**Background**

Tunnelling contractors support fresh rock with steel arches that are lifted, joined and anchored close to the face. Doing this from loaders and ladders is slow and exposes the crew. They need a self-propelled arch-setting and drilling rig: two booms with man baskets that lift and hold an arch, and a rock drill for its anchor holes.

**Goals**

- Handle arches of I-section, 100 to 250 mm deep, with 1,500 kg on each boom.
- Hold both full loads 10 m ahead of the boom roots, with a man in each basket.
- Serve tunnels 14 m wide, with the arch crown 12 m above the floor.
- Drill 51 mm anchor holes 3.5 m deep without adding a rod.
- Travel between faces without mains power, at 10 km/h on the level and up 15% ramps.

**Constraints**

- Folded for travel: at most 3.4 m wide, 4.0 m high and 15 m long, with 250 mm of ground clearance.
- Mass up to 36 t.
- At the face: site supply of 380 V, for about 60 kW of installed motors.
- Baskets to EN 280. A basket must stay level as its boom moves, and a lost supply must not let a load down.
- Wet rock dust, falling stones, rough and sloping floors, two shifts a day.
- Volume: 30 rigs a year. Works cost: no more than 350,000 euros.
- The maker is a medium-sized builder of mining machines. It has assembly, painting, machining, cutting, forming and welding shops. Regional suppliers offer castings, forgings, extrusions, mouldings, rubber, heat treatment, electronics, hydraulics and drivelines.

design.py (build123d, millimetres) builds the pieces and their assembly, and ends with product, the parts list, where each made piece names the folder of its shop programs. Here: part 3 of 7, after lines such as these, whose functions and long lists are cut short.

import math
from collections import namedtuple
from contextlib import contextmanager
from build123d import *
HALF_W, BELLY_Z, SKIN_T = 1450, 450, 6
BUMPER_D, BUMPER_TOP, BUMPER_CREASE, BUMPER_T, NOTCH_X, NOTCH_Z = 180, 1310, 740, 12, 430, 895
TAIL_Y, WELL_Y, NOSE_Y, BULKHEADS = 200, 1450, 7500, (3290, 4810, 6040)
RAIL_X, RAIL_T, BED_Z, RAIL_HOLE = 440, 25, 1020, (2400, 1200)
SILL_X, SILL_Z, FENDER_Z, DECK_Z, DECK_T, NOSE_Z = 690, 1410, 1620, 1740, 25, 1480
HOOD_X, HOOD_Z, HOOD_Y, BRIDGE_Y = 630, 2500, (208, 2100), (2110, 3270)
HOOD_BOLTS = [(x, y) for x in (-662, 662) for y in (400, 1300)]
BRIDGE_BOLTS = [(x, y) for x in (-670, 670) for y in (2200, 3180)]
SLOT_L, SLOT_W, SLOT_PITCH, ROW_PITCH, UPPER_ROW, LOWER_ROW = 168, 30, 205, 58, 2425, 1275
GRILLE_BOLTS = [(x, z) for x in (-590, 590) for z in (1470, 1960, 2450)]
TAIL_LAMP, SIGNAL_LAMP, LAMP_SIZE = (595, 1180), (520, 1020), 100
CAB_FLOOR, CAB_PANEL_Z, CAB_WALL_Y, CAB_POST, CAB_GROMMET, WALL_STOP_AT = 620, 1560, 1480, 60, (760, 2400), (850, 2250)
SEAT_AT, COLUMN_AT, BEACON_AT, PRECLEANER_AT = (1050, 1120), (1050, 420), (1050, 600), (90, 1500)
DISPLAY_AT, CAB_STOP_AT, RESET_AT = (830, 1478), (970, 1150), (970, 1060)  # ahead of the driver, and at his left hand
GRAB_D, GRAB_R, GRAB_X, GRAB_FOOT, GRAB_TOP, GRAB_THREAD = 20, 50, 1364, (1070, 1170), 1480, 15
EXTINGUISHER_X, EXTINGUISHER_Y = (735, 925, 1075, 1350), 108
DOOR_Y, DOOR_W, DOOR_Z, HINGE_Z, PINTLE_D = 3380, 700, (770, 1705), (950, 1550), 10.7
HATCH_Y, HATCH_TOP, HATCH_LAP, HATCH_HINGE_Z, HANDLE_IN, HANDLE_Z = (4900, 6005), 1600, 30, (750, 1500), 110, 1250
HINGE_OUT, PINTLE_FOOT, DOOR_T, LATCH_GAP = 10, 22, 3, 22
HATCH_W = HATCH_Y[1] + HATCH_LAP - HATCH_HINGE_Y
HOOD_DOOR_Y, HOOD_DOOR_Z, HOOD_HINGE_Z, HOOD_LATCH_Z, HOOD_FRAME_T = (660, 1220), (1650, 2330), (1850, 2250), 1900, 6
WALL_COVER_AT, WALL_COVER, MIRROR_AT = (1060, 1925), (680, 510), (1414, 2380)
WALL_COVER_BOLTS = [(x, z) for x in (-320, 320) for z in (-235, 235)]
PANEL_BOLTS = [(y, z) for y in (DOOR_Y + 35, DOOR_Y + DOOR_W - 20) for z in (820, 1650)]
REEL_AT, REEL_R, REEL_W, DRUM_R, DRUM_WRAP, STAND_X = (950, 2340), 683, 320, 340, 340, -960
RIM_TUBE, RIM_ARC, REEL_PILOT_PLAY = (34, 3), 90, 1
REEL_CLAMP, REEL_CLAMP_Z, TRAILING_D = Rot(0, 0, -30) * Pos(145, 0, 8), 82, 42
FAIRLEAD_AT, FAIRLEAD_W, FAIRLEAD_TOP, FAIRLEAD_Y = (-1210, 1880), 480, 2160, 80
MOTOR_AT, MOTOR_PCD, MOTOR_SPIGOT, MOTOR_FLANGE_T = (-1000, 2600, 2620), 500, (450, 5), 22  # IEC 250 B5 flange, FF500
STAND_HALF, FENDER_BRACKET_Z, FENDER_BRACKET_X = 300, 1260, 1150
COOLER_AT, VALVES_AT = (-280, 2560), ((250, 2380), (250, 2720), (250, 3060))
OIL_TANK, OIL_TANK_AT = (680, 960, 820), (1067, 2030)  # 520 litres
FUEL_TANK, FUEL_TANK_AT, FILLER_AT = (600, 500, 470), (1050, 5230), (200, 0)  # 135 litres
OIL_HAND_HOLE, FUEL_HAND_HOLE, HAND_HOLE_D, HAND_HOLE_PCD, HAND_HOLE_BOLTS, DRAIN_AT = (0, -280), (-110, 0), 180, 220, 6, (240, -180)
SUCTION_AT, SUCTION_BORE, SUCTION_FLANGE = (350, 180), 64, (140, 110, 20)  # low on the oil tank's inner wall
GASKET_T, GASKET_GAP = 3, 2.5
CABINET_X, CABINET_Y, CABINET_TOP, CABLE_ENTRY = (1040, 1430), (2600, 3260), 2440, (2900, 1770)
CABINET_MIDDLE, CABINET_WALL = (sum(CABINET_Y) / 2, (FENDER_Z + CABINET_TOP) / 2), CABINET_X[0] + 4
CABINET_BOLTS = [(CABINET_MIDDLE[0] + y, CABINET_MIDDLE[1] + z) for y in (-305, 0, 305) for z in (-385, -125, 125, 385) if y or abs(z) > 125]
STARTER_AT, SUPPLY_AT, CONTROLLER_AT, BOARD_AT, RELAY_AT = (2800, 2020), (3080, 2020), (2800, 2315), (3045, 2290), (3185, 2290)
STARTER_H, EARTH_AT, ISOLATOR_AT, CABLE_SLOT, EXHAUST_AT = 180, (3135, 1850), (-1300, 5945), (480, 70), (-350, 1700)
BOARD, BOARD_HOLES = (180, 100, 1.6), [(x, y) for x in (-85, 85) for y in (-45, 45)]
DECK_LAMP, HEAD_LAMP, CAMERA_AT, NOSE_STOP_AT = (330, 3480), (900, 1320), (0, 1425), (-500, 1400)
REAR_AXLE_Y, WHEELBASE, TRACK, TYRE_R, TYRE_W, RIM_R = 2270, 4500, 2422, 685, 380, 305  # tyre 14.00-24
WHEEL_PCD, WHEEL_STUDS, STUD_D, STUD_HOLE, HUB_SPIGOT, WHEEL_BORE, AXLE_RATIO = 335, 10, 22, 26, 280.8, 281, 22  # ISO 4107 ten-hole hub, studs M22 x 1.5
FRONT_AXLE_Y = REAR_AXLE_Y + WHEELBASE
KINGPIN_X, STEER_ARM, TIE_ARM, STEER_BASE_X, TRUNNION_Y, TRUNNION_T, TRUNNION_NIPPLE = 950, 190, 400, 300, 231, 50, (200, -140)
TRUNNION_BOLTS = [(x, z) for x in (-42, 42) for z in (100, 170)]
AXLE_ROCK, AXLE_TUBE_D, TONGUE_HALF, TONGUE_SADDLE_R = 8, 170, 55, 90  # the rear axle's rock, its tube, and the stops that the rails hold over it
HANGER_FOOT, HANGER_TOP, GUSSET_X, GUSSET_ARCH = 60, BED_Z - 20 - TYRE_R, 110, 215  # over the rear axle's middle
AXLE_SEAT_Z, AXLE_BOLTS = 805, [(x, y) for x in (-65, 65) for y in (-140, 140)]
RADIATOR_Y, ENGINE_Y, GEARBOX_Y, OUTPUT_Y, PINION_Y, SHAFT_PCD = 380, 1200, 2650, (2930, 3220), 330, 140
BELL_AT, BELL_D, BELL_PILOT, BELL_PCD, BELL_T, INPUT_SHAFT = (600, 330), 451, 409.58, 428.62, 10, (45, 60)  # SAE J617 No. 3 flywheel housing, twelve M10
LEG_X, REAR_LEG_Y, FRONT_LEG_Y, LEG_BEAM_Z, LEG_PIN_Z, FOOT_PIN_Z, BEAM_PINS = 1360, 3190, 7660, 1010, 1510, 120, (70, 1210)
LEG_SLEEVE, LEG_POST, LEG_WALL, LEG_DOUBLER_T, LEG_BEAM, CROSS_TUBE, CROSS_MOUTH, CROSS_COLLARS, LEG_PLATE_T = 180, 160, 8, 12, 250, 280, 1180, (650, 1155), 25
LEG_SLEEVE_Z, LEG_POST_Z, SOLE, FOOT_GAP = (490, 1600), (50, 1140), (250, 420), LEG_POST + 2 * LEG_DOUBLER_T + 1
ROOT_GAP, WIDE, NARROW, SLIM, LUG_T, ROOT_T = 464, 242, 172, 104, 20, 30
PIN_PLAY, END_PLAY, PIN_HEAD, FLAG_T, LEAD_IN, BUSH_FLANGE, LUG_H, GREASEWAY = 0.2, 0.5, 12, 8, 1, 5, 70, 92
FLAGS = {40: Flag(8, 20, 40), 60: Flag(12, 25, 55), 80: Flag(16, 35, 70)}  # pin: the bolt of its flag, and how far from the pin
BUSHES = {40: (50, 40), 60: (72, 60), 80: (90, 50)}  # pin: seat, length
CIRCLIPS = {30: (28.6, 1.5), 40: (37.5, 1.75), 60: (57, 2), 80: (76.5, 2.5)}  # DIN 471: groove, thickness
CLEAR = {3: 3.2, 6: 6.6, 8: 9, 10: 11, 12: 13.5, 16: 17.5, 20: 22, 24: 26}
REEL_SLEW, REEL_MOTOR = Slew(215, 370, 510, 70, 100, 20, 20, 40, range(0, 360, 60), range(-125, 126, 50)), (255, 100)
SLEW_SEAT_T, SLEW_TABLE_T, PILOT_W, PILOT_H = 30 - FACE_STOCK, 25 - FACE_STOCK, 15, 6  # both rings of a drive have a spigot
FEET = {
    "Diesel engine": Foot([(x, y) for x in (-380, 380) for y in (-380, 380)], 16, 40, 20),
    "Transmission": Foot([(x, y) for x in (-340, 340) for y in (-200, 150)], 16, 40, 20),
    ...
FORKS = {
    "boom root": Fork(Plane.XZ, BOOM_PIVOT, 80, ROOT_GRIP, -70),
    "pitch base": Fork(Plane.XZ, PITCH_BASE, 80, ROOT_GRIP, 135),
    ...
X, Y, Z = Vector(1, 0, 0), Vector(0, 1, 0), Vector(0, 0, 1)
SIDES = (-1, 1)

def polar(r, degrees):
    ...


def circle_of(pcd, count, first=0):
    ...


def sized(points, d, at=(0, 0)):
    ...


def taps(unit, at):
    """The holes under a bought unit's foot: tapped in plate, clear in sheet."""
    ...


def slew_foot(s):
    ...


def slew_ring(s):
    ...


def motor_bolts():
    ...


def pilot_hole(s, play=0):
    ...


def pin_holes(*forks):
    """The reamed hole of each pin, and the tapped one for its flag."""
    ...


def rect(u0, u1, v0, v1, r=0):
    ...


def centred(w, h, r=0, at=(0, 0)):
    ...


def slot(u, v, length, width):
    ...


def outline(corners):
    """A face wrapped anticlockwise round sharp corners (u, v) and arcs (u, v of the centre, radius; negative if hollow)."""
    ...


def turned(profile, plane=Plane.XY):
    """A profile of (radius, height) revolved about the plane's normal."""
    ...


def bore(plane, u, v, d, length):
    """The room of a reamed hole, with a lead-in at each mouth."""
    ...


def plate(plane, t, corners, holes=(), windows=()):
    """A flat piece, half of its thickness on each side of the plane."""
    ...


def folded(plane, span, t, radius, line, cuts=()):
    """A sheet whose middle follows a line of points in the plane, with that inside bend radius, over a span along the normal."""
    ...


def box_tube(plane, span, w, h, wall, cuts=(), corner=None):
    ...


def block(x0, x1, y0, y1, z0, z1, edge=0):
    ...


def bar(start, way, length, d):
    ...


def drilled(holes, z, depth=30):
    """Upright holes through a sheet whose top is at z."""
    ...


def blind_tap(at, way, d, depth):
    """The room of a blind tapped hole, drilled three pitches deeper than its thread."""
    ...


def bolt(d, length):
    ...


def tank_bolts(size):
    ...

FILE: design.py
def make_boom_deck():
    lamps = [(s * DECK_LAMP[0], DECK_LAMP[1], 10) for s in SIDES]
    return plate(Plane.XY, DECK_T, rect(-HALF_W, HALF_W, BULKHEADS[0] - 10, BULKHEADS[2] + 10), lamps + taps("Inclinometer", (0, DECK_LAMP[1])), [centred(400, 500, 100, (0, 4050))])


def make_nose_deck():
    return plate(Plane.XY, 10, rect(SKIN_T - HALF_W, HALF_W - SKIN_T, BULKHEADS[2] + 10, NOSE_Y))


def make_nose_plate():
    return plate(Plane.XZ, 20, rect(-HALF_W, HALF_W, 800, NOSE_Z), [*((s * HEAD_LAMP[0], HEAD_LAMP[1], 10) for s in SIDES), (0, 1280, 150), (*CAMERA_AT, 10), *sized(FEET["Stop button"].holes, 6, NOSE_STOP_AT)])


def make_engine_bed():
    holes = taps("Radiator", (0, RADIATOR_Y)) + taps("Diesel engine", (0, ENGINE_Y)) + taps("Transmission", (0, GEARBOX_Y))
    return plate(Plane.XY, 20, rect(-RAIL_X, RAIL_X, TAIL_Y + 60, 2880), holes, [centred(400, 560, 60, (0, ENGINE_Y)), [(*EXHAUST_AT, 55)]])


def make_engine_sill():
    holes = [(x, y, 10) for x, y in HOOD_BOLTS + BRIDGE_BOLTS if x > 0]
    return plate(Plane.XY, 20, rect(RAIL_X, SILL_X, TAIL_Y + 5, BULKHEADS[0] - 10), holes)


def make_axle_hanger():
    return plate(Plane.XZ, 25, [(-160, HANGER_FOOT), (160, HANGER_FOOT), (RAIL_X, 200), (RAIL_X, HANGER_TOP), (-RAIL_X, HANGER_TOP), (-RAIL_X, 200)], sized(TRUNNION_BOLTS, CLEAR[20]))


def make_hanger_gusset():
    """It arches over the differential from hanger to hanger, and takes the axle's drive and braking up to the bed."""
    y = TRUNNION_Y + TRUNNION_T
    return plate(Plane.YZ, 20, [(-y, HANGER_FOOT), (40 - y, HANGER_FOOT), (0, 0, -GUSSET_ARCH), (y - 40, HANGER_FOOT), (y, HANGER_FOOT), (y, HANGER_TOP), (-y, HANGER_TOP)])


def make_trunnion_plate():
    return plate(Plane.XZ, TRUNNION_T, [(0, 0, 74), (74, 210), (-74, 210)], [(0, 0, BUSHES[80][0]), *sized(TRUNNION_BOLTS, 20)])


def make_axle_seat():
    return plate(Plane.XY, 25, centred(210, 360, 15), sized(AXLE_BOLTS, 20))


# Bumper

def bumper_corners():
    """The room inside the bumper's skin."""
    return [(BUMPER_D, BELLY_Z + 24), (BUMPER_D, BUMPER_TOP - BUMPER_T), (BUMPER_T + 24, BUMPER_TOP - BUMPER_T - 24, 24), (BUMPER_T, BUMPER_CREASE + 12)]


def make_bumper_skin():
    m = BUMPER_T / 2
    cuts = [block(-NOTCH_X, NOTCH_X, -1, TAIL_Y, NOTCH_Z, BUMPER_TOP + 1)]
    cuts += [plate(Plane.XZ, 40, centred(135, 135, 10, (s * TAIL_LAMP[0], TAIL_LAMP[1]))) for s in SIDES]
    cuts += [bar((s * SIGNAL_LAMP[0], -1, SIGNAL_LAMP[1]), Y, 20, 10) for s in SIDES]
    cuts += drilled([h for x in EXTINGUISHER_X for h in taps("Extinguisher", (x, EXTINGUISHER_Y))], BUMPER_TOP, BUMPER_T + 2)
    return folded(Plane.YZ, (-HALF_W, HALF_W), BUMPER_T, 20, [(BUMPER_D, BUMPER_TOP - m), (m, BUMPER_TOP - m), (m, BUMPER_CREASE), (BUMPER_D - m, BELLY_Z)], cuts)


def make_bumper_back():
    half = [(HALF_W, BELLY_Z), (HALF_W, BUMPER_TOP), (NOTCH_X, BUMPER_TOP), (NOTCH_X, NOTCH_Z)]
    holes = [(s * TAIL_LAMP[0], TAIL_LAMP[1] - 100, 36) for s in SIDES]
    return plate(Plane.XZ, 20, half + [(-x, z) for x, z in half[::-1]], holes)


def make_bumper_end():
    return plate(Plane.YZ, BUMPER_T, bumper_corners())


def make_bumper_sill():
    return plate(Plane.XY, BUMPER_T, rect(-NOTCH_X, NOTCH_X, BUMPER_T, BUMPER_D))


def make_lamp_bracket():
    return folded(Plane.XY, (-40, 40), 6, 8, [(-60, BUMPER_D), (-60, 73), (60, 73), (60, BUMPER_D)], [bar((0, 60, 0), Y, 30, 10)])


def make_tow_eye():
    return plate(Plane.YZ, 20, [(BUMPER_D - 10, -85), (BUMPER_D - 10, 85), (-40, 0, 70)], [(-40, 0, 64)])


# Bodywork

def make_rear_fender():
    x, z = (HALF_W - SKIN_T + SILL_X) / 2, FENDER_Z - 5
    holes = drilled(sized(tank_bolts(OIL_TANK), 10, (0, OIL_TANK_AT[1])) + sized([DRAIN_AT], 44, (0, OIL_TANK_AT[1])), FENDER_Z)
    holes.append(bar((GRAB_X - x, WELL_Y, GRAB_TOP), Y, 10, CLEAR[8]))
    return folded(Plane.YZ, (SILL_X - x, x - SILL_X), 10, 16, [(WELL_Y + 5, CAB_FLOOR - 10), (WELL_Y + 5, z), (BULKHEADS[0] - 10, z)], holes)


def make_fender_bracket():
    """It stands on the rail under each side of the motor's stand, and under tank and cabinet, and is cut away over the rocking wheel."""
    rail, sill, top = RAIL_X + RAIL_T, SILL_Z - 20, FENDER_Z - 10
    corners = [(rail, FENDER_BRACKET_Z), (SILL_X, sill, sill - FENDER_BRACKET_Z), (SILL_X + 230, top - 160, -90), (FENDER_BRACKET_X, top - 20), (FENDER_BRACKET_X, top), (SILL_X, top), (SILL_X, sill), (rail, sill)]
    return plate(Plane.XZ, 20, corners)


def wheel_arch(y, rear, front):
    """An arch over the wheel at y, from the height of its rear foot to that of its front foot."""
    return [(y - 790, rear), (y - 130, 860, -640), (y + 130, 860, -640), (y + 780, front)]


def make_rear_skirt():
    end = REAR_LEG_Y - 100
    return plate(Plane.YZ, SKIN_T, [(WELL_Y, CAB_FLOOR), *wheel_arch(REAR_AXLE_Y, CAB_FLOOR, CAB_FLOOR), (end, CAB_FLOOR), (end, FENDER_Z), (WELL_Y, FENDER_Z)])


def catch_holes(edge, way, z):
    """For the magnet under a door's free edge, and the latch beyond it."""
    return [(edge - way * HATCH_LAP / 2, z, 6), (edge + way * LATCH_GAP, z, 8)]


def make_side_wall():
    rear, y, top = BULKHEADS[0] - 10, FRONT_AXLE_Y, DECK_Z - DECK_T
    corners = [(rear, BELLY_Z), (HATCH_Y[0], BELLY_Z), (HATCH_Y[0] + 30, HATCH_TOP - 30, -30), (HATCH_Y[1] - 30, HATCH_TOP - 30, -30), (HATCH_Y[1], BELLY_Z), (y - 715, BELLY_Z),
               (y - 60, 780, -630), (y + 60, 780, -630), (y + 695, 700), (NOSE_Y, 700), (NOSE_Y, NOSE_Z), (y - 200, NOSE_Z), (y - 560, top), (rear, top)]
    return plate(Plane.YZ, SKIN_T, corners, sized(PANEL_BOLTS, 6) + catch_holes(HATCH_Y[1] + HATCH_LAP, 1, HANDLE_Z), [rect(DOOR_Y + 60, DOOR_Y + DOOR_W - 45, DOOR_Z[0] + 30, DOOR_Z[1] - 30, 30)])


def leaf(width, span, hinges, holes=(), vents=()):
    """A door, measured from its hinges, with reliefs for their pintles."""
    reliefs = [p for z in hinges[::-1] for p in ((HINGE_OUT, z - 48), (HINGE_OUT + 6, z - 48), (HINGE_OUT + 6, z - 160), (HINGE_OUT, z - 160))]
    corners = [(HINGE_OUT, span[0]), (width - 15, span[0] + 15, 15), (width - 15, span[1] - 15, 15), (HINGE_OUT, span[1]), *reliefs]
    return plate(Plane.YZ, DOOR_T, corners, holes, vents)


def make_locker_hatch():
    vents = [slot(HATCH_W / 2 + SLOT_PITCH * k, 1300 + ROW_PITCH * n, SLOT_L, SLOT_W) for k in (-1, 0, 1) for n in range(3)]
    return leaf(HATCH_W, (BELLY_Z, HATCH_TOP + HATCH_LAP), HATCH_HINGE_Z, taps("Door handle", (HATCH_W - HANDLE_IN, HANDLE_Z)), vents)


def make_locker_panel():
    return plate(Plane.YZ, 3, rect(DOOR_Y + 10, DOOR_Y + DOOR_W, *DOOR_Z, 15), sized(PANEL_BOLTS, CLEAR[6]))


def make_locker_door():
    return leaf(DOOR_W, DOOR_Z, HINGE_Z, taps("Door handle", (DOOR_W - HANDLE_IN, HANDLE_Z)))


def make_hood_door():
    return leaf(HOOD_DOOR_Y[1] - HOOD_DOOR_Y[0], HOOD_DOOR_Z, HOOD_HINGE_Z)


def hood_doorway():
    (rear, front), (low, top) = HOOD_DOOR_Y, HOOD_DOOR_Z
    return rect(rear + HATCH_LAP, front - HINGE_OUT - HATCH_LAP, low + HATCH_LAP, top - HATCH_LAP, 30)


def make_hood_door_frame():
    (rear, front), (low, top) = HOOD_DOOR_Y, HOOD_DOOR_Z
    return plate(Plane.YZ, HOOD_FRAME_T, rect(rear - 45, front + 25, low - 15, top + 15, 20), catch_holes(rear, -1, HOOD_LATCH_Z), [hood_doorway()])


def make_hinge_pintle():
    r = PINTLE_FOOT / 2
    with BuildPart() as part:
        add(turned([(0, -50), (r, -50), (r, 0), (PINTLE_D / 2, 0), (PINTLE_D / 2, 44), (PINTLE_D / 2 - 1, 45), (0, 45)]))
        add(block(HINGE_OUT, r, -r, r, -50, 0), mode=Mode.SUBTRACT)  # the flat that is welded to the wall
    return part.part


def make_hinge_knuckle():
    return plate(Plane.XY, 50, [(0, 0, 10)], [(0, 0, 11)])


def hat(span, t, cuts):
    """The section of hood and valve bridge, on flanges that turn outward."""
    half = [(SILL_X - 3, SILL_Z + t / 2), (HOOD_X - t / 2, SILL_Z + t / 2), (HOOD_X - t / 2, HOOD_Z - t / 2)]
    return folded(Plane.XZ, (-span[1], -span[0]), t, t + 1, half + [(-x, z) for x, z in half[::-1]], cuts)


def make_engine_hood():
    vents = [plate(Plane.YZ.offset(-HOOD_X), 20, slot(1500 + SLOT_PITCH * k, 1900 + ROW_PITCH * n, SLOT_L, SLOT_W)) for k in range(3) for n in range(6)]
    holes = drilled(sized(HOOD_BOLTS, CLEAR[10]), SILL_Z + 3) + drilled([(*PRECLEANER_AT, 110), *taps("Precleaner", PRECLEANER_AT)], HOOD_Z)
    return hat(HOOD_Y, 3, [*vents, *holes, plate(Plane.YZ.offset(HOOD_X), 20, hood_doorway())])


def make_hood_frame():
    x, z = HOOD_X - 85, HOOD_Z - 45
    corners = [(HOOD_X, SILL_Z), (HOOD_X - 7, HOOD_Z - 7, 7), (7 - HOOD_X, HOOD_Z - 7, 7), (-HOOD_X, SILL_Z), (-x, SILL_Z), (20 - x, z - 20, -20), (x - 20, z - 20, -20), (x, SILL_Z)]
    return plate(Plane.XZ, 8, corners, sized(GRILLE_BOLTS, 8))


def make_grille():
    half = [(NOTCH_X - 4, NOTCH_Z + 4), (NOTCH_X - 4, BUMPER_TOP + 4), (HOOD_X, BUMPER_TOP + 4), (HOOD_X - 7, HOOD_Z - 7, 7)]
    slots = [slot(SLOT_PITCH * k, UPPER_ROW - ROW_PITCH * n, SLOT_L, SLOT_W) for k in range(-2, 3) for n in range(19)]
    slots += [slot(SLOT_PITCH * k, LOWER_ROW - 50 * n, SLOT_L, SLOT_W) for k in range(-1, 2) for n in range(6)]
    return plate(Plane.XZ, 3, half + [(-c[0], *c[1:]) for c in half[::-1]], sized(GRILLE_BOLTS, CLEAR[8]), slots)


def make_valve_bridge():
    holes = taps("Oil cooler", COOLER_AT) + [h for at in VALVES_AT for h in taps("Valve bank", at)] + [(-280, 3100, 220)]
    window = plate(Plane.YZ, 2 * SILL_X, centred(800, 560, 60, (sum(BRIDGE_Y) / 2, 2000)))
    return hat(BRIDGE_Y, 5, [window, *drilled(holes, HOOD_Z), *drilled(sized(BRIDGE_BOLTS, CLEAR[10]), SILL_Z + 5)])


def make_cab_floor():
    return plate(Plane.XY, 10, rect(RAIL_X + RAIL_T, HALF_W - SKIN_T, TAIL_Y, WELL_Y), taps("Driver seat", SEAT_AT) + taps("Steering column", COLUMN_AT))


def make_cab_side():
    corners = [(TAIL_Y, 560), (TAIL_Y + 250, BELLY_Z), (WELL_Y, BELLY_Z), (WELL_Y, FENDER_Z), (1390, FENDER_Z), (1350, 1240, -40), (920, 1160, 40),
               (820, 880, -60), (390, 880, -60), (290, BUMPER_TOP - 40, 40), (TAIL_Y, BUMPER_TOP)]
    return plate(Plane.YZ, SKIN_T, corners, [*taps("Stop button", CAB_STOP_AT), *taps("Reset button", RESET_AT), (*GRAB_FOOT, CLEAR[8])])


def grab_ends():
    """Where the grab rail meets the cab's side and the wheel well, and the way into it."""
    return (Vector(HALF_W - SKIN_T, *GRAB_FOOT), -X), (Vector(GRAB_X, WELL_Y, GRAB_TOP), -Y)


def make_grab_rail():
    """A bent bar beside the driver's seat, tapped at both ends."""
    (foot, way), (top, _) = grab_ends()
    with BuildPart() as part:
        with BuildLine():
            FilletPolyline(foot, (GRAB_X, *GRAB_FOOT), (GRAB_X, GRAB_FOOT[0], GRAB_TOP), top, radius=GRAB_R)
        with BuildSketch(Plane(foot, z_dir=way)):
            Circle(GRAB_D / 2)
        sweep()
        add([blind_tap(*end, 8, GRAB_THREAD) for end in grab_ends()], mode=Mode.SUBTRACT)
    return part.part


def make_cab_rear_panel():
    """Its inner edge rises to the roof, and ends in a gusset."""
    x, out, top = HOOD_X + 10, HALF_W - 25, HOOD_Z - 4
    corners = [(x, BUMPER_TOP), (out, BUMPER_TOP), (out, CAB_PANEL_Z), (x + 60, CAB_PANEL_Z + 20, -20), (x + 40, top - 220), (x + 130, top - 70), (x + 130, top), (x, top)]
    return plate(Plane.XZ, 4, corners, taps("Display", DISPLAY_AT))


def make_cab_front_wall():
    holes = [*taps("Stop button", WALL_STOP_AT), (*CAB_GROMMET, 36), *sized(WALL_COVER_BOLTS, 6, WALL_COVER_AT)]
    return plate(Plane.XZ, 4, rect(SILL_X, HALF_W - SKIN_T, FENDER_Z, HOOD_Z - 4), holes, [centred(WALL_COVER[0] - 90, WALL_COVER[1] - 90, 30, WALL_COVER_AT)])


def make_wall_cover():
    return plate(Plane.XY, 3, centred(*WALL_COVER, 15), sized(WALL_COVER_BOLTS, CLEAR[6]))


def make_cab_post():
    return box_tube(Plane.XY, (CAB_FLOOR, HOOD_Z - 4), CAB_POST, CAB_POST, 4, [bar((0, 0, MIRROR_AT[1]), -Y, CAB_POST, 8)])


def make_cab_roof():
    z, rear, front = HOOD_Z - 2, TAIL_Y - 14, WELL_Y + 44
    holes = drilled([*taps("Beacon", BEACON_AT), (*BEACON_AT, 22)], HOOD_Z)
    return folded(Plane.YZ, (HOOD_X + 10, HALF_W), 4, 5, [(rear, z - 70), (rear, z), (front, z), (front, z - 40)], holes)


# Tanks and cabinet

def tank_wall(size, cuts=()):
    x, y = size[0] / 2 - 2, size[1] / 2 - 2
    return folded(Plane.XY, (0, size[2]), 4, 8, [(x, 0), (x, y), (-x, y), (-x, 0)], cuts)


def tank_floor(size):
    return plate(Plane.XY, 8, centred(size[0] + 20, size[1] + 84, 15), [*sized(tank_bolts(size), CLEAR[10]), (*DRAIN_AT, 16)])


def hand_hole(at, bolt_hole):
    return [(*at, HAND_HOLE_D), *sized(circle_of(HAND_HOLE_PCD, HAND_HOLE_BOLTS), bolt_hole, at)]


def make_tank_cover():
    return plate(Plane.XY, 6, [(0, 0, HAND_HOLE_PCD / 2 + 15)], hand_hole((0, 0), CLEAR[8])[1:])


def make_tank_gasket():
    return plate(Plane.XY, GASKET_T, [(0, 0, HAND_HOLE_PCD / 2 + 15)], hand_hole((0, 0), CLEAR[8]))


def make_drain_plug():
    return bolt(16, 10)


def make_oil_tank_wall():
    return tank_wall(OIL_TANK)


def make_oil_tank_port_wall():
    y, z = SUCTION_AT
    return tank_wall(OIL_TANK, [bar((-OIL_TANK[0] / 2, y, z - 8), X, 4, SUCTION_BORE + 6)])


def make_suction_flange():
    w, h, t = SUCTION_FLANGE
    return plate(Plane.XY, t, centred(w, h, 20), [(0, 0, SUCTION_BORE), *taps("Suction valve", (0, 0))])


def make_oil_tank_floor():
    return tank_floor(OIL_TANK)


def make_oil_tank_lid():
    return plate(Plane.XY, 8, centred(*OIL_TANK[:2], 12), [(0, 0, 131), *taps("Return filter", (0, 0)), *hand_hole(OIL_HAND_HOLE, 8)])


def make_fuel_tank_wall():
    return tank_wall(FUEL_TANK)


def make_fuel_tank_floor():
    return tank_floor(FUEL_TANK)


def make_fuel_tank_lid():
    return plate(Plane.XY, 8, centred(*FUEL_TANK[:2], 12), [(*FILLER_AT, 64), *taps("Fuel filler", FILLER_AT), *hand_hole(FUEL_HAND_HOLE, 8)])

def make_cabinet_shell():
    (back, front), (rear, fore) = CABINET_X, CABINET_Y
    holes = taps("Motor starter", STARTER_AT) + taps("Power supply", SUPPLY_AT) + taps("Controller", CONTROLLER_AT) + taps("Earth bar", EARTH_AT)
    holes += taps("Safety relay", RELAY_AT) + sized(BOARD_HOLES, 3, BOARD_AT)
    cuts = [bar((back - 1, y, z), X, 6, d) for y, z, d in holes] + [plate(Plane.YZ.offset(back), 20, slot(*CABLE_ENTRY, *CABLE_SLOT))]
    return folded(Plane.XY, (FENDER_Z, CABINET_TOP), 4, 5, [(front, rear + 2), (back + 2, rear + 2), (back + 2, fore - 2), (front, fore - 2)], cuts)


def make_cabinet_top():
    return plate(Plane.XY, 4, rect(CABINET_X[0] - 8, CABINET_X[1] + 18, CABINET_Y[0] - 8, CABINET_Y[1] + 8, 8))


def cabinet_front(t, inset, bolt_hole):
    rear, fore = CABINET_Y
    window = rect(rear + 45, fore - 45, FENDER_Z + 43, CABINET_TOP - 43, 15)
    return plate(Plane.YZ, t, rect(rear, fore, FENDER_Z + inset, CABINET_TOP - inset, inset), sized(CABINET_BOLTS, bolt_hole), [window])


def make_cabinet_frame():
    return cabinet_front(8, 0, 8)


def make_cabinet_gasket():
    return cabinet_front(GASKET_T, 8, CLEAR[8])


def make_cabinet_cover():
    return plate(Plane.YZ, 3, rect(*CABINET_Y, FENDER_Z + 8, CABINET_TOP - 8, 8), [*sized(CABINET_BOLTS, CLEAR[8]), (*STARTER_AT, 14), *taps("Mains handle", STARTER_AT)])


def make_motor_stand_side():
    return plate(Plane.XZ, 10, rect(-STAND_HALF, STAND_HALF, FENDER_Z, MOTOR_AT[2] - MOTOR_FLANGE_T - 20))


def make_motor_stand_back():
    """It braces the two sides fore and aft."""
    return plate(Plane.YZ, SKIN_T, rect(5 - STAND_HALF, STAND_HALF - 5, FENDER_Z, MOTOR_AT[2] - MOTOR_FLANGE_T - 20))


def make_motor_stand_top():
    return plate(Plane.XY, 20, centred(610, 640, 20), [(0, 0, 402), *sized(motor_bolts(), 16)])


# Cable reel

def make_reel_deck():
    return folded(Plane.YZ, (-HALF_W, -SILL_X), 10, 15, [(45, BUMPER_TOP), (45, SILL_Z - 5), (WELL_Y, SILL_Z - 5)])


def make_reel_deck_side():
    return plate(Plane.YZ, SKIN_T, [(TAIL_Y, 560), (TAIL_Y + 250, BELLY_Z), (WELL_Y, BELLY_Z), (WELL_Y, SILL_Z - 10), (TAIL_Y, SILL_Z - 10)])


def make_reel_stand():
    low = SILL_Z - REEL_AT[1]
    holes = [pilot_hole(REEL_SLEW, REEL_PILOT_PLAY), *((v, u, REEL_SLEW.bolt) for u, v in slew_foot(REEL_SLEW)), (0, -REEL_MOTOR[0], REEL_MOTOR[1] + 10), *taps("Slip ring", (0, 0))]
    return plate(Plane.YZ, 20, [(-420, low), (420, low), (0, 0, 355)], holes, [slot(0, low + 280, 420, 240)])


def make_reel_brace():
    return plate(Plane.XZ, 12, [(160, 0), (245, 0), (30, 680), (0, 680), (0, 500)])


def reel_flange(holes):
    """A disc with eight spokes that end on the rim's tube."""
    spoke = [(DRUM_R + 40, -18), (REEL_R - 17.25, -18), (REEL_R - 17.25, 18), (DRUM_R + 40, 18)]
    with BuildPart() as part:
        with BuildSketch():
            Circle(DRUM_R + 50)
            with PolarLocations(0, 8):
                Polygon(*spoke, align=None)
            for u, v, d in holes:
                with Locations((u, v)):
                    Circle(d / 2, mode=Mode.SUBTRACT)
        extrude(amount=4, both=True)
    return part.part


def make_reel_inner_flange():
    clamp = [(*tuple((REEL_CLAMP * Pos(*hole)).position)[:2], FEET["Cable clamp"].bolt) for hole in FEET["Cable clamp"].holes]
    return reel_flange([pilot_hole(REEL_SLEW, REEL_PILOT_PLAY), *sized(slew_ring(REEL_SLEW), CLEAR[REEL_SLEW.bolt]), *clamp])


def make_reel_outer_flange():
    return reel_flange([(0, 0, 480)])


def make_reel_drum():
    with BuildPart() as part:
        with BuildSketch(Plane.XZ):
            add(outline(rect(DRUM_R - 4, DRUM_R, 0, REEL_W - 8)))
        revolve(axis=Axis.Z, revolution_arc=DRUM_WRAP)  # the cable goes in through the gap
    return part.part


def make_reel_rim():
    # each hoop is butt welded from bent arcs
    with BuildPart() as part:
        with BuildSketch(Plane.XZ):
            with Locations((REEL_R, 0)):
                Circle(RIM_TUBE[0] / 2)
                Circle(RIM_TUBE[0] / 2 - RIM_TUBE[1], mode=Mode.SUBTRACT)
        revolve(axis=Axis.Z, revolution_arc=RIM_ARC)
    return part.part


def make_fairlead_bracket():
    x, z = FAIRLEAD_W / 2 - 3, FAIRLEAD_AT[1]
    cuts = [plate(Plane.XZ, 20, centred(250, 230, 15, (0, z))), *(bar((u, -1, v), Y, 10, d) for u, v, d in taps("Fairlead", (0, z)))]
    return folded(Plane.XY, (SILL_Z, FAIRLEAD_TOP), 6, 8, [(-x, 140), (-x, 3), (x, 3), (x, 140)], cuts)


# Legs

def make_leg_sleeve():
    """The hose goes in beside the cylinder's pin, above the top of the raised post."""
    holes = [bore(Plane.YZ, 0, LEG_PIN_Z, 60, LEG_SLEEVE), bar((0, -LEG_SLEEVE, LEG_PIN_Z), Y, 2 * LEG_SLEEVE, 44)]
    return box_tube(Plane.XY, LEG_SLEEVE_Z, LEG_SLEEVE, LEG_SLEEVE, LEG_WALL, holes)


def make_leg_post():
    return box_tube(Plane.XY, LEG_POST_Z, LEG_POST, LEG_POST, LEG_WALL, [bore(Plane.YZ, 0, FOOT_PIN_Z, 60, LEG_POST)])


def make_leg_doubler():
    return plate(Plane.YZ, LEG_DOUBLER_T, [(0, 0, 55)], [(0, 0, 60)])


def make_leg_foot():
    return plate(Plane.XY, LEG_PLATE_T, centred(*SOLE, 20))


def make_foot_cheek():
    """The foot rocks on the cylinder's pin by two cheeks, which rib it from end to end."""
    end = SOLE[1] / 2 - 15
    return plate(Plane.YZ, LUG_T, [(-end, LEG_PLATE_T), (end, LEG_PLATE_T), (end, LEG_PLATE_T + 30), (0, FOOT_PIN_Z, 62), (-end, LEG_PLATE_T + 30)], [(0, FOOT_PIN_Z, 60)])


def foot_rock():
    """How far the foot rocks until it meets the post's edge."""
    half, below = LEG_POST / 2, FOOT_PIN_Z - LEG_POST_Z[0]
    return round(math.degrees(math.asin((FOOT_PIN_Z - LEG_PLATE_T) / math.hypot(half, below)) - math.atan2(below, half)), 1)


def make_leg_cross_tube():
    holes = [hole for s in SIDES for hole in (bore(Plane.XY, s * BEAM_PINS[0], 0, 30, CROSS_TUBE), bar((s * BEAM_PINS[0], 0, 0), Y, CROSS_TUBE, 34))]
    return box_tube(Plane.YZ, (-CROSS_MOUTH, CROSS_MOUTH), CROSS_TUBE, CROSS_TUBE, 12.5, holes)


def make_cross_collar():
    """One stands at the mouth, and one where the tail of the spread beam bears."""
    h, r = CROSS_TUBE / 2, 25
    half = [(h - r, h - r, r + 50), (-h, h + 50), (-h, h), (h - r, h - r, -r)]
    return plate(Plane.YZ, LEG_PLATE_T, half + [(c[0], -c[1], *c[2:]) for c in half[::-1]])


def make_leg_beam():
    return box_tube(Plane.YZ, (130, LEG_X - LEG_SLEEVE / 2 - LEG_PLATE_T), LEG_BEAM, LEG_BEAM, 16, [bore(Plane.XY, BEAM_PINS[1], 0, 30, LEG_BEAM)])


def make_leg_beam_end():
    """It leads the sleeve's load into the beam's webs."""
    return plate(Plane.YZ, LEG_PLATE_T, centred(LEG_BEAM + 24, 400, 20))


# Bought running gear; wheel parts have z along the axle, outward from the tyre's middle

def spindle(plane):
    return turned([(0, -200), (85, -200), (150, -150), (150, -92), (60, -92), (60, 0), (80, 0), (80, 60), (0, 60)], plane)


def hub():
    with BuildPart() as part:
        add(turned([(60.1, -90), (140, -90), (140, 30), (195, 30), (195, 65), (HUB_SPIGOT / 2, 65), (HUB_SPIGOT / 2, 160), (120, 180), (0, 180), (0, 60.1), (80.1, 60.1), (80.1, -0.1), (60.1, -0.1)]))
        add([bar((x, y, 65), Z, 50, STUD_D) for x, y in circle_of(WHEEL_PCD, WHEEL_STUDS)])
    return part.part


def pinion(play, end):
    return [(0, 26 - play), (25 + play, 26 - play), (25 + play, 100 - play), (45 + play, 100 - play), (45 + play, 180 + play), (25 + play, 180 + play), (25 + play, end), (0, end)]


def differential():
    return turned([(0, -225), (90, -225), (200, -90), (200, 90), (90, 225), (0, 225)], Plane.XZ)


def clevis(corners, holes):
    return [plate(Plane.XY.offset(s * (SLIM + LUG_T - 1) / 2), LUG_T + 1, corners, holes) for s in SIDES]


def make_front_axle():
    with BuildPart() as part:
        add([differential(), bar((200 - TRACK / 2, 0, 0), X, TRACK - 400, 170), bar((0, 0, 0), -Y, PINION_Y - 40, 110)])
        for s in SIDES:
            x, top = s * (RAIL_X + RAIL_T / 2), AXLE_SEAT_Z - TYRE_R
            add([spindle(Plane((s * TRACK / 2, 0, 0), z_dir=X * s)), block(x - 100, x + 100, -70, 70, 0, top - 20)])
            add(plate(Plane.XY.offset(top - 12.5), 25, centred(210, 360, 15, (x, 0)), sized(AXLE_BOLTS, CLEAR[20], (x, 0))))
        add([bar((-TRACK, 0, 0), X, 2 * TRACK, 54), turned(pinion(0.1, PINION_Y), Plane.XZ)], mode=Mode.SUBTRACT)
    return part.part


def make_front_pinion():
    with BuildPart() as part:
        add([turned(pinion(0, PINION_Y)), plate(Plane.XY.offset(PINION_Y - 10), 20, [(0, 0, 85)], sized(circle_of(SHAFT_PCD, 4, 45), 12))])
    return part.part


def make_rear_pinion():
    return turned(pinion(0, 380))


def make_front_hub():
    with BuildPart() as part:
        add([hub(), bar((0, 0, 100), -Z, TRACK / 2 + 95, 50)])  # with its half shaft
    return part.part


def make_rear_axle():
    with BuildPart() as part:
        add([differential(), bar((-800, 0, 0), X, 1600, AXLE_TUBE_D), bar((0, -295, 0), Y, 590, 80 - PIN_PLAY)])
        add(turned(pinion(0.1, 380), Plane.ZX), mode=Mode.SUBTRACT)
        for s in SIDES:
            add(block(s * 800 - 25, s * 800 + 25, -70, 70, -160, 160))
            add([plate(Plane.XY.offset(z * 135.25), 49.5, slot(s * (KINGPIN_X - 55), 0, 230, 120), [(s * KINGPIN_X, 0, 50.2)]) for z in SIDES])
            add(turned(pinion(0.1, KINGPIN_X), Plane((0, 0, 0), z_dir=X * s)), mode=Mode.SUBTRACT)
            nipple = (0, s * TRUNNION_NIPPLE[0], TRUNNION_NIPPLE[1])
            add(bar(nipple, Z, 70, 30))
            greaseway = [bar(nipple, Z, 10, 10), bar(nipple, Z, 110, 6), bar((0, nipple[1], -33), Y * s, 60, 4), bar((0, nipple[1] + s * 56, -30), -Z, 12, 6)]
            add(greaseway, mode=Mode.SUBTRACT)  # it opens in the middle of the trunnion's bush
        add(clevis([(STEER_BASE_X + 70, -30), (STEER_BASE_X - 70, -30), (STEER_BASE_X, -STEER_ARM, 42)], pin_holes("steering base")))
        add(block(-30, 30, -30, 30, -30, 30), mode=Mode.SUBTRACT)
    return part.part


def make_rear_half_shaft():
    return turned(pinion(0, KINGPIN_X - 40.5), Plane.YZ)


def make_steering_knuckle():
    with BuildPart() as part:
        add([bar((0, 0, -110), Z, 220, 180), bar((0, 0, -160), Z, 320, 50), spindle(Plane((TRACK / 2 - KINGPIN_X, 0, 0), z_dir=X))])
        add(clevis([(50, 0), (-50, 0), (0, -TIE_ARM, 40)], pin_holes("steering arm", "tie arm")))
        add([block(-100, 45, -100, 100, -45, 45), bar((0, 0, 0), X, TRACK, 54)], mode=Mode.SUBTRACT)
    return part.part


def make_rear_hub():
    with BuildPart() as part:
        add([hub(), bar((0, 0, 100), -Z, TRACK / 2 - KINGPIN_X + 100, 50)])
        with Locations((0, 0, KINGPIN_X - TRACK / 2)):
            Sphere(40)  # constant-velocity joint
    return part.part


def make_tie_rod():
    eye = [(27, 50), (27, 20), (42, 16)]
    with BuildPart() as part:
        add([bar((35 - KINGPIN_X, 0, 0), X, 2 * KINGPIN_X - 70, 30), bar((110 - KINGPIN_X, 0, 0), X, 2 * KINGPIN_X - 220, 60)])
        add([turned([(20, 50), (20, -50), *((r, -z) for r, z in eye), *eye[::-1]], Plane((s * KINGPIN_X, 0, 0))) for s in SIDES])
    return part.part


def make_tyre():
    w = TYRE_W / 2
    with BuildPart() as part:
        add(turned([(RIM_R, -130), (RIM_R + 35, -130), (500, 80 - w, 80), (TYRE_R - 60, 70 - w, 60), (TYRE_R - 60, w - 70, 60), (500, w - 80, 80), (RIM_R + 35, 130), (RIM_R, 130)]))
        for s in SIDES:
            with BuildSketch(Plane.XY.offset(s * 25)):
                with PolarLocations(TYRE_R, 18, 5 * s):
                    Rectangle(70, 70)
            extrude(amount=s * w, mode=Mode.SUBTRACT)
    return part.part


def make_wheel_rim():
    lip = [(RIM_R - 12, -142), (RIM_R + 32, -142), (RIM_R + 32, -130), (RIM_R, -130)]
    with BuildPart() as part:
        add(turned([*lip, *((r, -z) for r, z in lip[::-1]), (RIM_R - 12, 80), (WHEEL_BORE / 2, 80), (WHEEL_BORE / 2, 65), (RIM_R - 12, 65)]))
        add(drilled(sized(circle_of(WHEEL_PCD, WHEEL_STUDS), STUD_HOLE), 80), mode=Mode.SUBTRACT)
    return part.part


def make_wheel_nut():
    with BuildPart() as part:
        with BuildSketch():
            RegularPolygon(16, 6, major_radius=False)
        extrude(amount=27)
        add(bar((0, 0, 0), Z, 6, 46))
        Hole(STUD_D / 2)
    return part.part


def shaft_flange(z):
    return plate(Plane.XY.offset(z), 12, [(0, 0, 85)], sized(circle_of(SHAFT_PCD, 4, 45), CLEAR[12]))


def make_front_propeller_shaft():
    length = FRONT_AXLE_Y - PINION_Y - OUTPUT_Y[1]
    end = [(0, 6), (35, 6), (35, 70), (52, 85), (52, 170), (45, 185)]
    with BuildPart() as part:
        add([turned(end + [(r, length - z) for r, z in end[::-1]]), shaft_flange(6), shaft_flange(length - 6)])
    return part.part


def make_rear_propeller_shaft():
    length = OUTPUT_Y[0] - REAR_AXLE_Y - 310
    with BuildPart() as part:
        add([turned([(0, 6), (35, 6), (35, 70), (52, 85), (52, 220), (40, 235), (40, length), (25.1, length), (25.1, length - 80), (0, length - 80)]), shaft_flange(6)])
    return part.part


# Bought power units and fittings; each stands on z = 0

def foot(unit, margin):
    holes, d, _, t, _ = FEET[unit]
    xs, ys = zip(*holes)
    wide = [margin if max(v) == min(v) else 1.4 * d for v in (xs, ys)]
    return plate(Plane.XY.offset(t / 2), t, rect(min(xs) - wide[0], max(xs) + wide[0], min(ys) - wide[1], max(ys) + wide[1], d), sized(holes, CLEAR[d]))


def cased(unit, w, length, h, *details):
    """A unit in a box on its foot."""
    with BuildPart() as part:
        add(foot(unit, min(w, length) / 2))
        add([block(-w / 2, w / 2, -length / 2, length / 2, 0, h, 3), *details])
    return part.part


def bell_bolts():
    return circle_of(BELL_PCD, 12, 15)


def bell_face(unit_y):
    """The face between flywheel housing and transmission, as seen from a unit's foot."""
    return Plane((0, ENGINE_Y + BELL_AT[0] - unit_y, BELL_AT[1]), X, Y)


def make_diesel_engine():
    face, pilot, (shaft, length) = bell_face(ENGINE_Y), BELL_PILOT / 2, INPUT_SHAFT
    with BuildPart() as part:
        add([foot("Diesel engine", 0), block(-220, 220, -450, 450, 0, 620, 30), block(-150, 150, -440, 440, 580, 900, 25)])
        add([bar(face.origin, -Y, 160, 500), bar((0, -440, 620), -Y, 110, 150), bar((0, -550, 620), -Y, 60, 640)])  # flywheel housing and fan
        add([bar((-270, -400, 760), Y, 700, 250), bar((270, -420, 420), Y, 220, 160), bar((260, 150, 200), Y, 280, 120)])  # silencer, alternator, starter
        add(bar((PRECLEANER_AT[0], -100, 1010), Y, 520, 260))  # air filter
        register = [(0, -length - 5), (shaft / 2 + 0.05, -length - 5), (shaft / 2 + 0.05, -10), (pilot, -10), (pilot, -LEAD_IN), (pilot + LEAD_IN, 0), (0, 0)]
        add([turned(register, face), *(bar(face.from_local_coords(hole), -Y, 22, 10) for hole in bell_bolts())], mode=Mode.SUBTRACT)
    return part.part


def make_transmission():
    (rear, front), z = (y - GEARBOX_Y for y in OUTPUT_Y), TYRE_R - BED_Z
    face, pilot, (shaft, length) = bell_face(GEARBOX_Y), BELL_PILOT / 2 - 0.05, INPUT_SHAFT  # the shaft's splines in the flywheel's coupling aren't drawn
    with BuildPart() as part:
        add([foot("Transmission", 0), block(-250, 250, -450, rear + 60, 0, 600, 40), block(-170, 170, rear + 25.2, front - 25.2, z - 140, 560, 40)])
        add(turned([(0, -length), (shaft / 2 - LEAD_IN, -length), (shaft / 2, LEAD_IN - length), (shaft / 2, -PILOT_H), (pilot - LEAD_IN, -PILOT_H), (pilot, LEAD_IN - PILOT_H), (pilot, 0),
                    (BELL_D / 2, 0), (BELL_D / 2, BELL_T), (198, BELL_T), (190, 420), (0, 420)], face))
        add([bar(face.from_local_coords(hole), Y, BELL_T, CLEAR[10]) for hole in bell_bolts()], mode=Mode.SUBTRACT)
        add(bar((0, rear, z), Y, front - rear, 70.2), mode=Mode.SUBTRACT)
    return part.part


def make_transmission_output():
    length = OUTPUT_Y[1] - OUTPUT_Y[0]
    with BuildPart() as part:
        add([bar((0, 0, 0), Z, length, 70), *(plate(Plane.XY.offset(z), 25, [(0, 0, 85)], sized(circle_of(SHAFT_PCD, 4, 45), 12)) for z in (12.5, length - 12.5))])
    return part.part


def make_radiator():
    with BuildPart() as part:
        add([foot("Radiator", 60), block(-420, 420, -70, 70, 0, 1270, 6)])
        with Locations([(x, -70, 660) for x in range(-330, 331, 110)]):
            Box(14, 16, 1100, mode=Mode.SUBTRACT)
    return part.part


def make_pump_motor():
    r, h, t = MOTOR_SPIGOT[0] / 2, MOTOR_SPIGOT[1], MOTOR_FLANGE_T
    with BuildPart() as part:
        add(turned([(0, -140), (32.5, -140), (32.5, -h), (r, -h), (r, 0), (275, 0), (275, t), (175, t),
                    (175, 520), (208, 520), (208, 850), (185, 890), (185, 915), (218, 915), (218, 935), (120, 950), (0, 950)]))
        with BuildSketch(Plane.XY.offset(90)):
            with PolarLocations(188, 24, 7.5):
                Rectangle(36, 8)
        extrude(amount=430)
        add(block(150, 300, -75, 75, 200, 460, 10))  # terminal box
        add(drilled(sized(motor_bolts(), CLEAR[16]), t), mode=Mode.SUBTRACT)
    return part.part


def make_piston_pump():
    """The motor's spigot sits in the register of the bell housing, which hangs in the stand."""
    r, h, t = MOTOR_SPIGOT[0] / 2 + 0.05, MOTOR_SPIGOT[1] + 1, MOTOR_FLANGE_T
    with BuildPart() as part:
        add(turned([(32.6, h), (r, h), (r, LEAD_IN), (r + LEAD_IN, 0), (275, 0), (275, t), (200, t), (130, 260), (0, 260), (0, 145), (32.6, 145)]))
        add(block(-110, 110, -120, 120, 250, 620, 25))
        add(drilled(sized(motor_bolts(), CLEAR[16]), t), mode=Mode.SUBTRACT)
    return part.part


def make_oil_cooler():
    return cased("Oil cooler", 340, 640, 760, bar((0, 0, 400), X, 200, 520), bar((0, -200, 750), Z, 110, 200))


def make_valve_bank():
    return cased("Valve bank", 440, 150, 130, *(bar((x, -130, 70), Y, 260, 40) for x in range(-175, 176, 50)))


def make_basket_valve():
    return cased("Basket valve", 290, 200, 180, *(bar((x, 0, 170), Z, 60, 30) for x in range(-120, 121, 40)))


def make_compressor():
    return cased("Compressor", 480, 200, 260, bar((-240, 0, 340), X, 480, 220))


def make_water_pump():
    return cased("Water pump", 300, 160, 100, bar((-240, 0, 170), X, 280, 200), bar((0, 0, 170), X, 240, 150))


def make_battery():
    return cased("Battery", 513, 223, 210, *(bar((220, y, 200), Z, 30, 18) for y in (-70, 70)))


def make_return_filter():
    with BuildPart() as part:
        add([foot("Return filter", 80), bar((0, 0, -600), Z, 640, 130)])
    return part.part


def make_suction_valve():
    """Its strainer stands in the tank. The piston pump draws from its end, and the gear pump from its side."""
    with BuildPart() as part:
        add([foot("Suction valve", 0), bar((0, 0, 0), Z, 200, 76), bar((0, 0, 0), -Z, 300, SUCTION_BORE - 2), bar((0, 0, 160), X, 60, 25)])
        add([block(-22, 22, 30, 75, 95, 145, 3), block(-10, 10, 72, 80, 110, 290)])  # switch and lever
    return part.part


def make_fuel_filler():
    with BuildPart() as part:
        add([foot("Fuel filler", 45), bar((0, 0, 0), Z, 60, 80), bar((0, 0, 0), -Z, 440, 20)])
    return part.part


def make_precleaner():
    with BuildPart() as part:
        add([foot("Precleaner", 70), turned([(0, 0), (60, 0), (60, 200), (115, 230), (115, 300), (140, 300), (140, 320), (70, 350), (0, 350)])])
    return part.part


def make_driver_seat():
    return cased("Driver seat", 360, 340, 400, block(-240, 240, -260, 220, 390, 510, 30), block(-230, 230, 150, 270, 470, 1100, 30))


def make_steering_column():
    with BuildPart() as part:
        add([cased("Steering column", 260, 200, 620), bar((0, 0, 600), Z, 390, 70), block(-180, 180, -18, 18, 972, 988), block(-50, 50, 90, 240, 60, 90)])
        with Locations((0, 0, 980)):
            Torus(180, 16)
        add(turned([(0, 0), (10, 0), (10, 25), (22, 35), (22, 55), (12, 62), (0, 62)], Plane((145, 0, 985))))  # the spinner knob
    return part.part


def make_fairlead():
    with BuildPart() as part:
        add(foot("Fairlead", 0))
        add(block(-120, 120, -110, 110, 0, 10), mode=Mode.SUBTRACT)
        add([bar((s * 147, -115, 31), Y, 230, 54) for s in SIDES] + [bar((-118, s * 137, 31), X, 236, 54) for s in SIDES])
    return part.part


def make_slip_ring():
    with BuildPart() as part:
        add([foot("Slip ring", 100), bar((0, 0, 0), Z, 190, 200)])
    return part.part


def make_cable_clamp():
    with BuildPart() as part:
        add(cased("Cable clamp", 30, 66, REEL_CLAMP_Z + 35))
        add(bar((-20, 0, REEL_CLAMP_Z), X, 40, TRAILING_D), mode=Mode.SUBTRACT)
    return part.part


def make_work_lamp():
    with BuildPart() as part:
        add([plate(Plane.XY.offset(30), 60, centred(LAMP_SIZE, LAMP_SIZE, 20)), bar((0, 0, 0), -Z, 12, 10)])
        chamfer(part.edges().group_by(Axis.Z)[-1], 5)
    return part.part


def make_beacon():
    with BuildPart() as part:
        add([foot("Beacon", 40), turned([(0, 0), (35, 0), (35, 100), (55, 110), (25, 220, 28), (0, 248)])])
    return part.part


def make_extinguisher():
    with BuildPart() as part:
        add([foot("Extinguisher", 0), turned([(0, 0), (62, 0), (22, 180, 40), (16, 225), (16, 255), (0, 255)]), block(-50, 25, -10, 10, 250, 272, 3)])
    return part.part


def make_stop_button():
    return cased("Stop button", 68, 68, 55, bar((0, 0, 50), Z, 25, 24), bar((0, 0, 72), Z, 14, 40))


def make_reset_button():
    return cased("Reset button", 68, 68, 55, bar((0, 0, 50), Z, 15, 29))


def make_basket_console():
    return cased("Basket console", 240, 150, 70, *(turned([(0, 60), (18, 60), (7, 85), (7, 110), (14, 120), (12, 145), (0, 148)], Plane((x, 0, 0))) for x in (-75, 0, 75)))


def make_mirror():
    """Its arm stands on the stud, and holds the glass beside the post."""
    at = Vector(-170, -80)
    with BuildPart() as part:
        add([bar((0, 0, -8), Z, 8, 8), bar((0, 0, 0), Z, 80, 20), bar((0, 0, 68), at.normalized(), at.length, 14)])
        add(turned([(0, 25), (110, 25), (110, 35), (80, 50), (16, 58), (16, 80), (0, 80)], Plane(at)))
    return part.part


def make_camera():
    with BuildPart() as part:
        add([block(-35, 35, -25, 25, 0, 50, 4), bar((0, 0, 45), Z, 12, 30), bar((0, 0, 0), -Z, 12, 10)])
    return part.part


def make_display():
    return cased("Display", 220, 150, 45)


def make_grommet():
    return turned([(12, -6), (19.5, -6), (19.5, -2), (18, -2), (18, 2), (19.5, 2), (19.5, 6), (12, 6)])


def make_door_handle():
    with BuildPart() as part:
        add(cased("Door handle", 26, 104, 45))
        add(block(-20, 20, -42, 42, 6, 34), mode=Mode.SUBTRACT)
    return part.part


def make_door_magnet():
    return turned([(0, -6), (3, -6), (3, 0), (10, 0), (10, 8.5), (0, 8.5)])


def make_latch_stud():
    z = HINGE_OUT + DOOR_T / 2
    return turned([(0, -6), (4, -6), (4, 0), (11, 0), (11, z), (6, z), (6, z + 6.1), (11, z + 6.1), (9, z + 10), (0, z + 10)])


def make_latch_lever():
    z = HINGE_OUT + DOOR_T / 2
    with BuildPart() as part:
        add(plate(Plane.XY.offset(z + 3), 6, [(0, 0, 15), (60, 0, 10)], [(0, 0, 12.1)]))
        add(block(18, 66, -4, 4, z + 3, z + 22, 2))
    return part.part


def make_earth_bar():
    return cased("Earth bar", 95, 20, 24)


def make_battery_isolator():
    return cased("Battery isolator", 150, 100, 90, block(-10, 10, -35, 35, 85, 120, 3))


def make_cable_entry():
    length, width = CABLE_SLOT  # the split inserts that grip each cable aren't drawn
    with BuildPart() as part:
        for z, lip in ((-4, 3), (0, 0), (4, 3)):
            add(plate(Plane.XY.offset(z), 4, slot(0, 0, length + lip, width + lip), [], [slot(0, 0, length - 12, width - 12)]))
    return part.part


def make_inclinometer():
    return cased("Inclinometer", 60, 50, 30)


def make_motor_starter():
    return cased("Motor starter", 260, 290, STARTER_H)


def make_power_supply():
    return cased("Power supply", 140, 200, 130)


def make_controller():
    return cased("Controller", 200, 150, 50, block(-90, 90, -40, 40, 45, 70))


def make_safety_relay():
    return cased("Safety relay", 45, 100, 115)


def make_mains_handle():
    """Its shaft reaches the breaker in the starter."""
    reach = CABINET_X[1] + 8 + GASKET_GAP + 3 - (CABINET_WALL + STARTER_H)
    return cased("Mains handle", 68, 68, 14, block(-9, 9, -45, 45, 10, 34, 3), bar((0, 0, 0), -Z, reach, 10))


def make_standoff():
    with BuildPart() as part:
        with BuildSketch():
            RegularPolygon(2.75, 6, major_radius=False)
        extrude(amount=10)
        add(bar((0, 0, 0), -Z, 5, 3))
        add(bar((0, 0, 10), -Z, 6, 3), mode=Mode.SUBTRACT)
    return part.part


def make_stop_relay_board():
    return plate(Plane.XY.offset(BOARD[2] / 2), BOARD[2], centred(*BOARD[:2]), sized(BOARD_HOLES, CLEAR[3]))


# Fitting: where each copy stands, what it moves with, how it is joined, and when it goes in

PLACES, BODIES, JOINS, JOINTS, LOOPS, STOPS, DRIVES, COUPLES, TOOLS, LINKS, STEPS = {}, {"carrier": []}, [], [], [], [], [], [], [], {}, [[]]
FLIP, ROLL, QUARTER = Rot(0, 0, 180), Rot(180, 0, 0), Rot(90, 0, 0)


def facing(origin, normal, x=None):
    """A place whose z is that normal."""
    return Plane(origin, x or (Y if abs(normal.X) > 0.9 else X), normal).location


def xz(point, y=0):
    return Vector(point[0], y, point[1])


def listed(vector, digits=3):
    return [round(v, digits) + 0.0 for v in vector]


class Link:
    """A body of the machine, with the frame that its pieces are placed in."""

    def __init__(self, name, frame=Location()):
        self.name, self.frame = name, frame
        LINKS.setdefault(name, self)

    def at(self, place):
        return Link(self.name, self.frame * place)

    def point(self, p):
        return (self.frame * Pos(Vector(p))).position

    def way(self, v):
        return listed((self.point(v) - self.frame.position).normalized(), 15)

    def path(self, *moves):
        return [listed(self.point(move) - self.frame.position, 6) for move in moves]

    def add(self, piece, place=Location()):
        PLACES.setdefault(piece, []).append(self.frame * place)
        BODIES.setdefault(self.name, []).append(f"{piece}-{len(PLACES[piece])}")
        return BODIES[self.name][-1]

    def step(self, copies, way, travel=None):
        """The way is the side that the copies come from, or a list of straight moves from their place outward."""
        STEPS[-1].append({"put": copies, "path": way} if isinstance(way, list) else {"put": copies, "from": self.way(way), "travel": travel or 600})

    def put(self, piece, place=Location(), way=Z, weld=(), travel=None):
        copy = self.add(piece, place)
        self.step([copy], way, travel)
        JOINS.extend([copy, other, "weld"] for other in weld)
        return copy

    def pair(self, piece, y, weld=(), way=None, place=Location()):
        """Two copies, at y to each side."""
        return [self.put(piece, place * Pos(0, s * y, 0), way or Y * s, weld) for s in SIDES]

    @contextmanager
    def group(self, name, way=Z, travel=None):
        STEPS.append([])
        yield self
        steps = STEPS.pop()
        STEPS[-1].append({"group": name, "steps": steps})
        self.step(["@" + name], way, travel)

    def bolts(self, place, holes, d, length, kind="Bolt", travel=None, way=Z):
        face = self.at(place)
        face.step([face.add(f"{kind} M{d}x{length}", Pos(u, v, 0)) for u, v in holes], way, travel or length + 5)

    def bolts_from_side(self, place, holes, d, length):
        """A circle of bolts under an overhang: each comes in along its radius."""
        face = self.at(place)
        for hole in holes:
            face.put(f"Bolt M{d}x{length}", Pos(*hole), face.path(Z * (length + 5), Vector(hole).normalized() * 300))

    def mount(self, unit, place, way=Z, travel=None, bolt_travel=None, **other):
        holes, d, length, t, sheet = FEET[unit]._replace(**other)
        copy = self.at(place).put(unit, way=way, travel=travel)
        self.bolts(place * Pos(0, 0, t), holes, d, length, travel=bolt_travel)
        for u, v in holes if sheet else ():
            self.at(place * Pos(u, v, -sheet) * ROLL).put(f"Lock nut M{d}", travel=15)
        return copy

    def lamp(self, origin, normal):
        self.at(facing(origin, normal)).put("Work lamp")

    def bushes(self, seat, place, d, gap):
        for turn in (Location(), ROLL):
            JOINS.append([self.at(place * turn * Pos(0, 0, gap / 2 - BUSH_FLANGE - 1)).put(f"Bush {d}"), seat, "press"])

    def clip(self, d, grip):
        self.put(f"Circlip {d}", Pos(0, 0, -grip - END_PLAY - CIRCLIPS[d][1]), -Z, travel=12)

    def pin(self, middle, axis, d, grip):
        """A plain pin, on which nothing rubs."""
        head = self.at(facing(Vector(middle) + axis * grip / 2, axis))
        head.put(f"Pin {d}x{grip}", travel=grip + 20)
        head.clip(d, grip)

    def pivot(self, fork, side):
        """A greased pin, put in from that side. Its flag is bolted to the fork, so that it's the bushes that turn."""
        plane, at, d, grip, way = FORKS[fork]
        head = self.at(facing(plane.from_local_coords(at) + side * grip / 2, side, plane.from_local_coords(polar(1, way))))
        with head.group(f"pin {d} with flag {len(PLACES.get(f'Pin flag {d}', ())) + 1}", travel=grip + 20):
            head.put(f"Pin flag {d}", Pos(0, 0, FLAG_T / 2), Z, [head.put(f"Pin {d}x{grip}")], 20)
        head.bolts(Pos(0, 0, FLAG_T), [(FLAGS[d].reach, 0)], FLAGS[d].bolt, FLAGS[d].length)
        head.clip(d, grip)
        head.put("Grease nipple", Pos(0, 0, PIN_HEAD), travel=10)

    def hinge(self, name, at, axis, angle=0, span=None, **more):
        JOINTS.append({"name": name, "type": "hinge", "on": self.name, "moves": name, "at": listed(self.point(at)), "axis": self.way(axis), **more})
        if span:
            JOINTS[-1]["range"] = [end - angle for end in span]
        return Link(name, self.frame * Location(Vector(at), axis, angle))

    def slide(self, name, axis, out, stroke, at=(0, 0, 0), **more):
        JOINTS.append({"name": name, "type": "slide", "on": self.name, "moves": name, "at": listed(self.point(at)), "axis": self.way(axis), "range": [-out, stroke - out], **more})
        return Link(name, self.frame * Pos(axis * out))
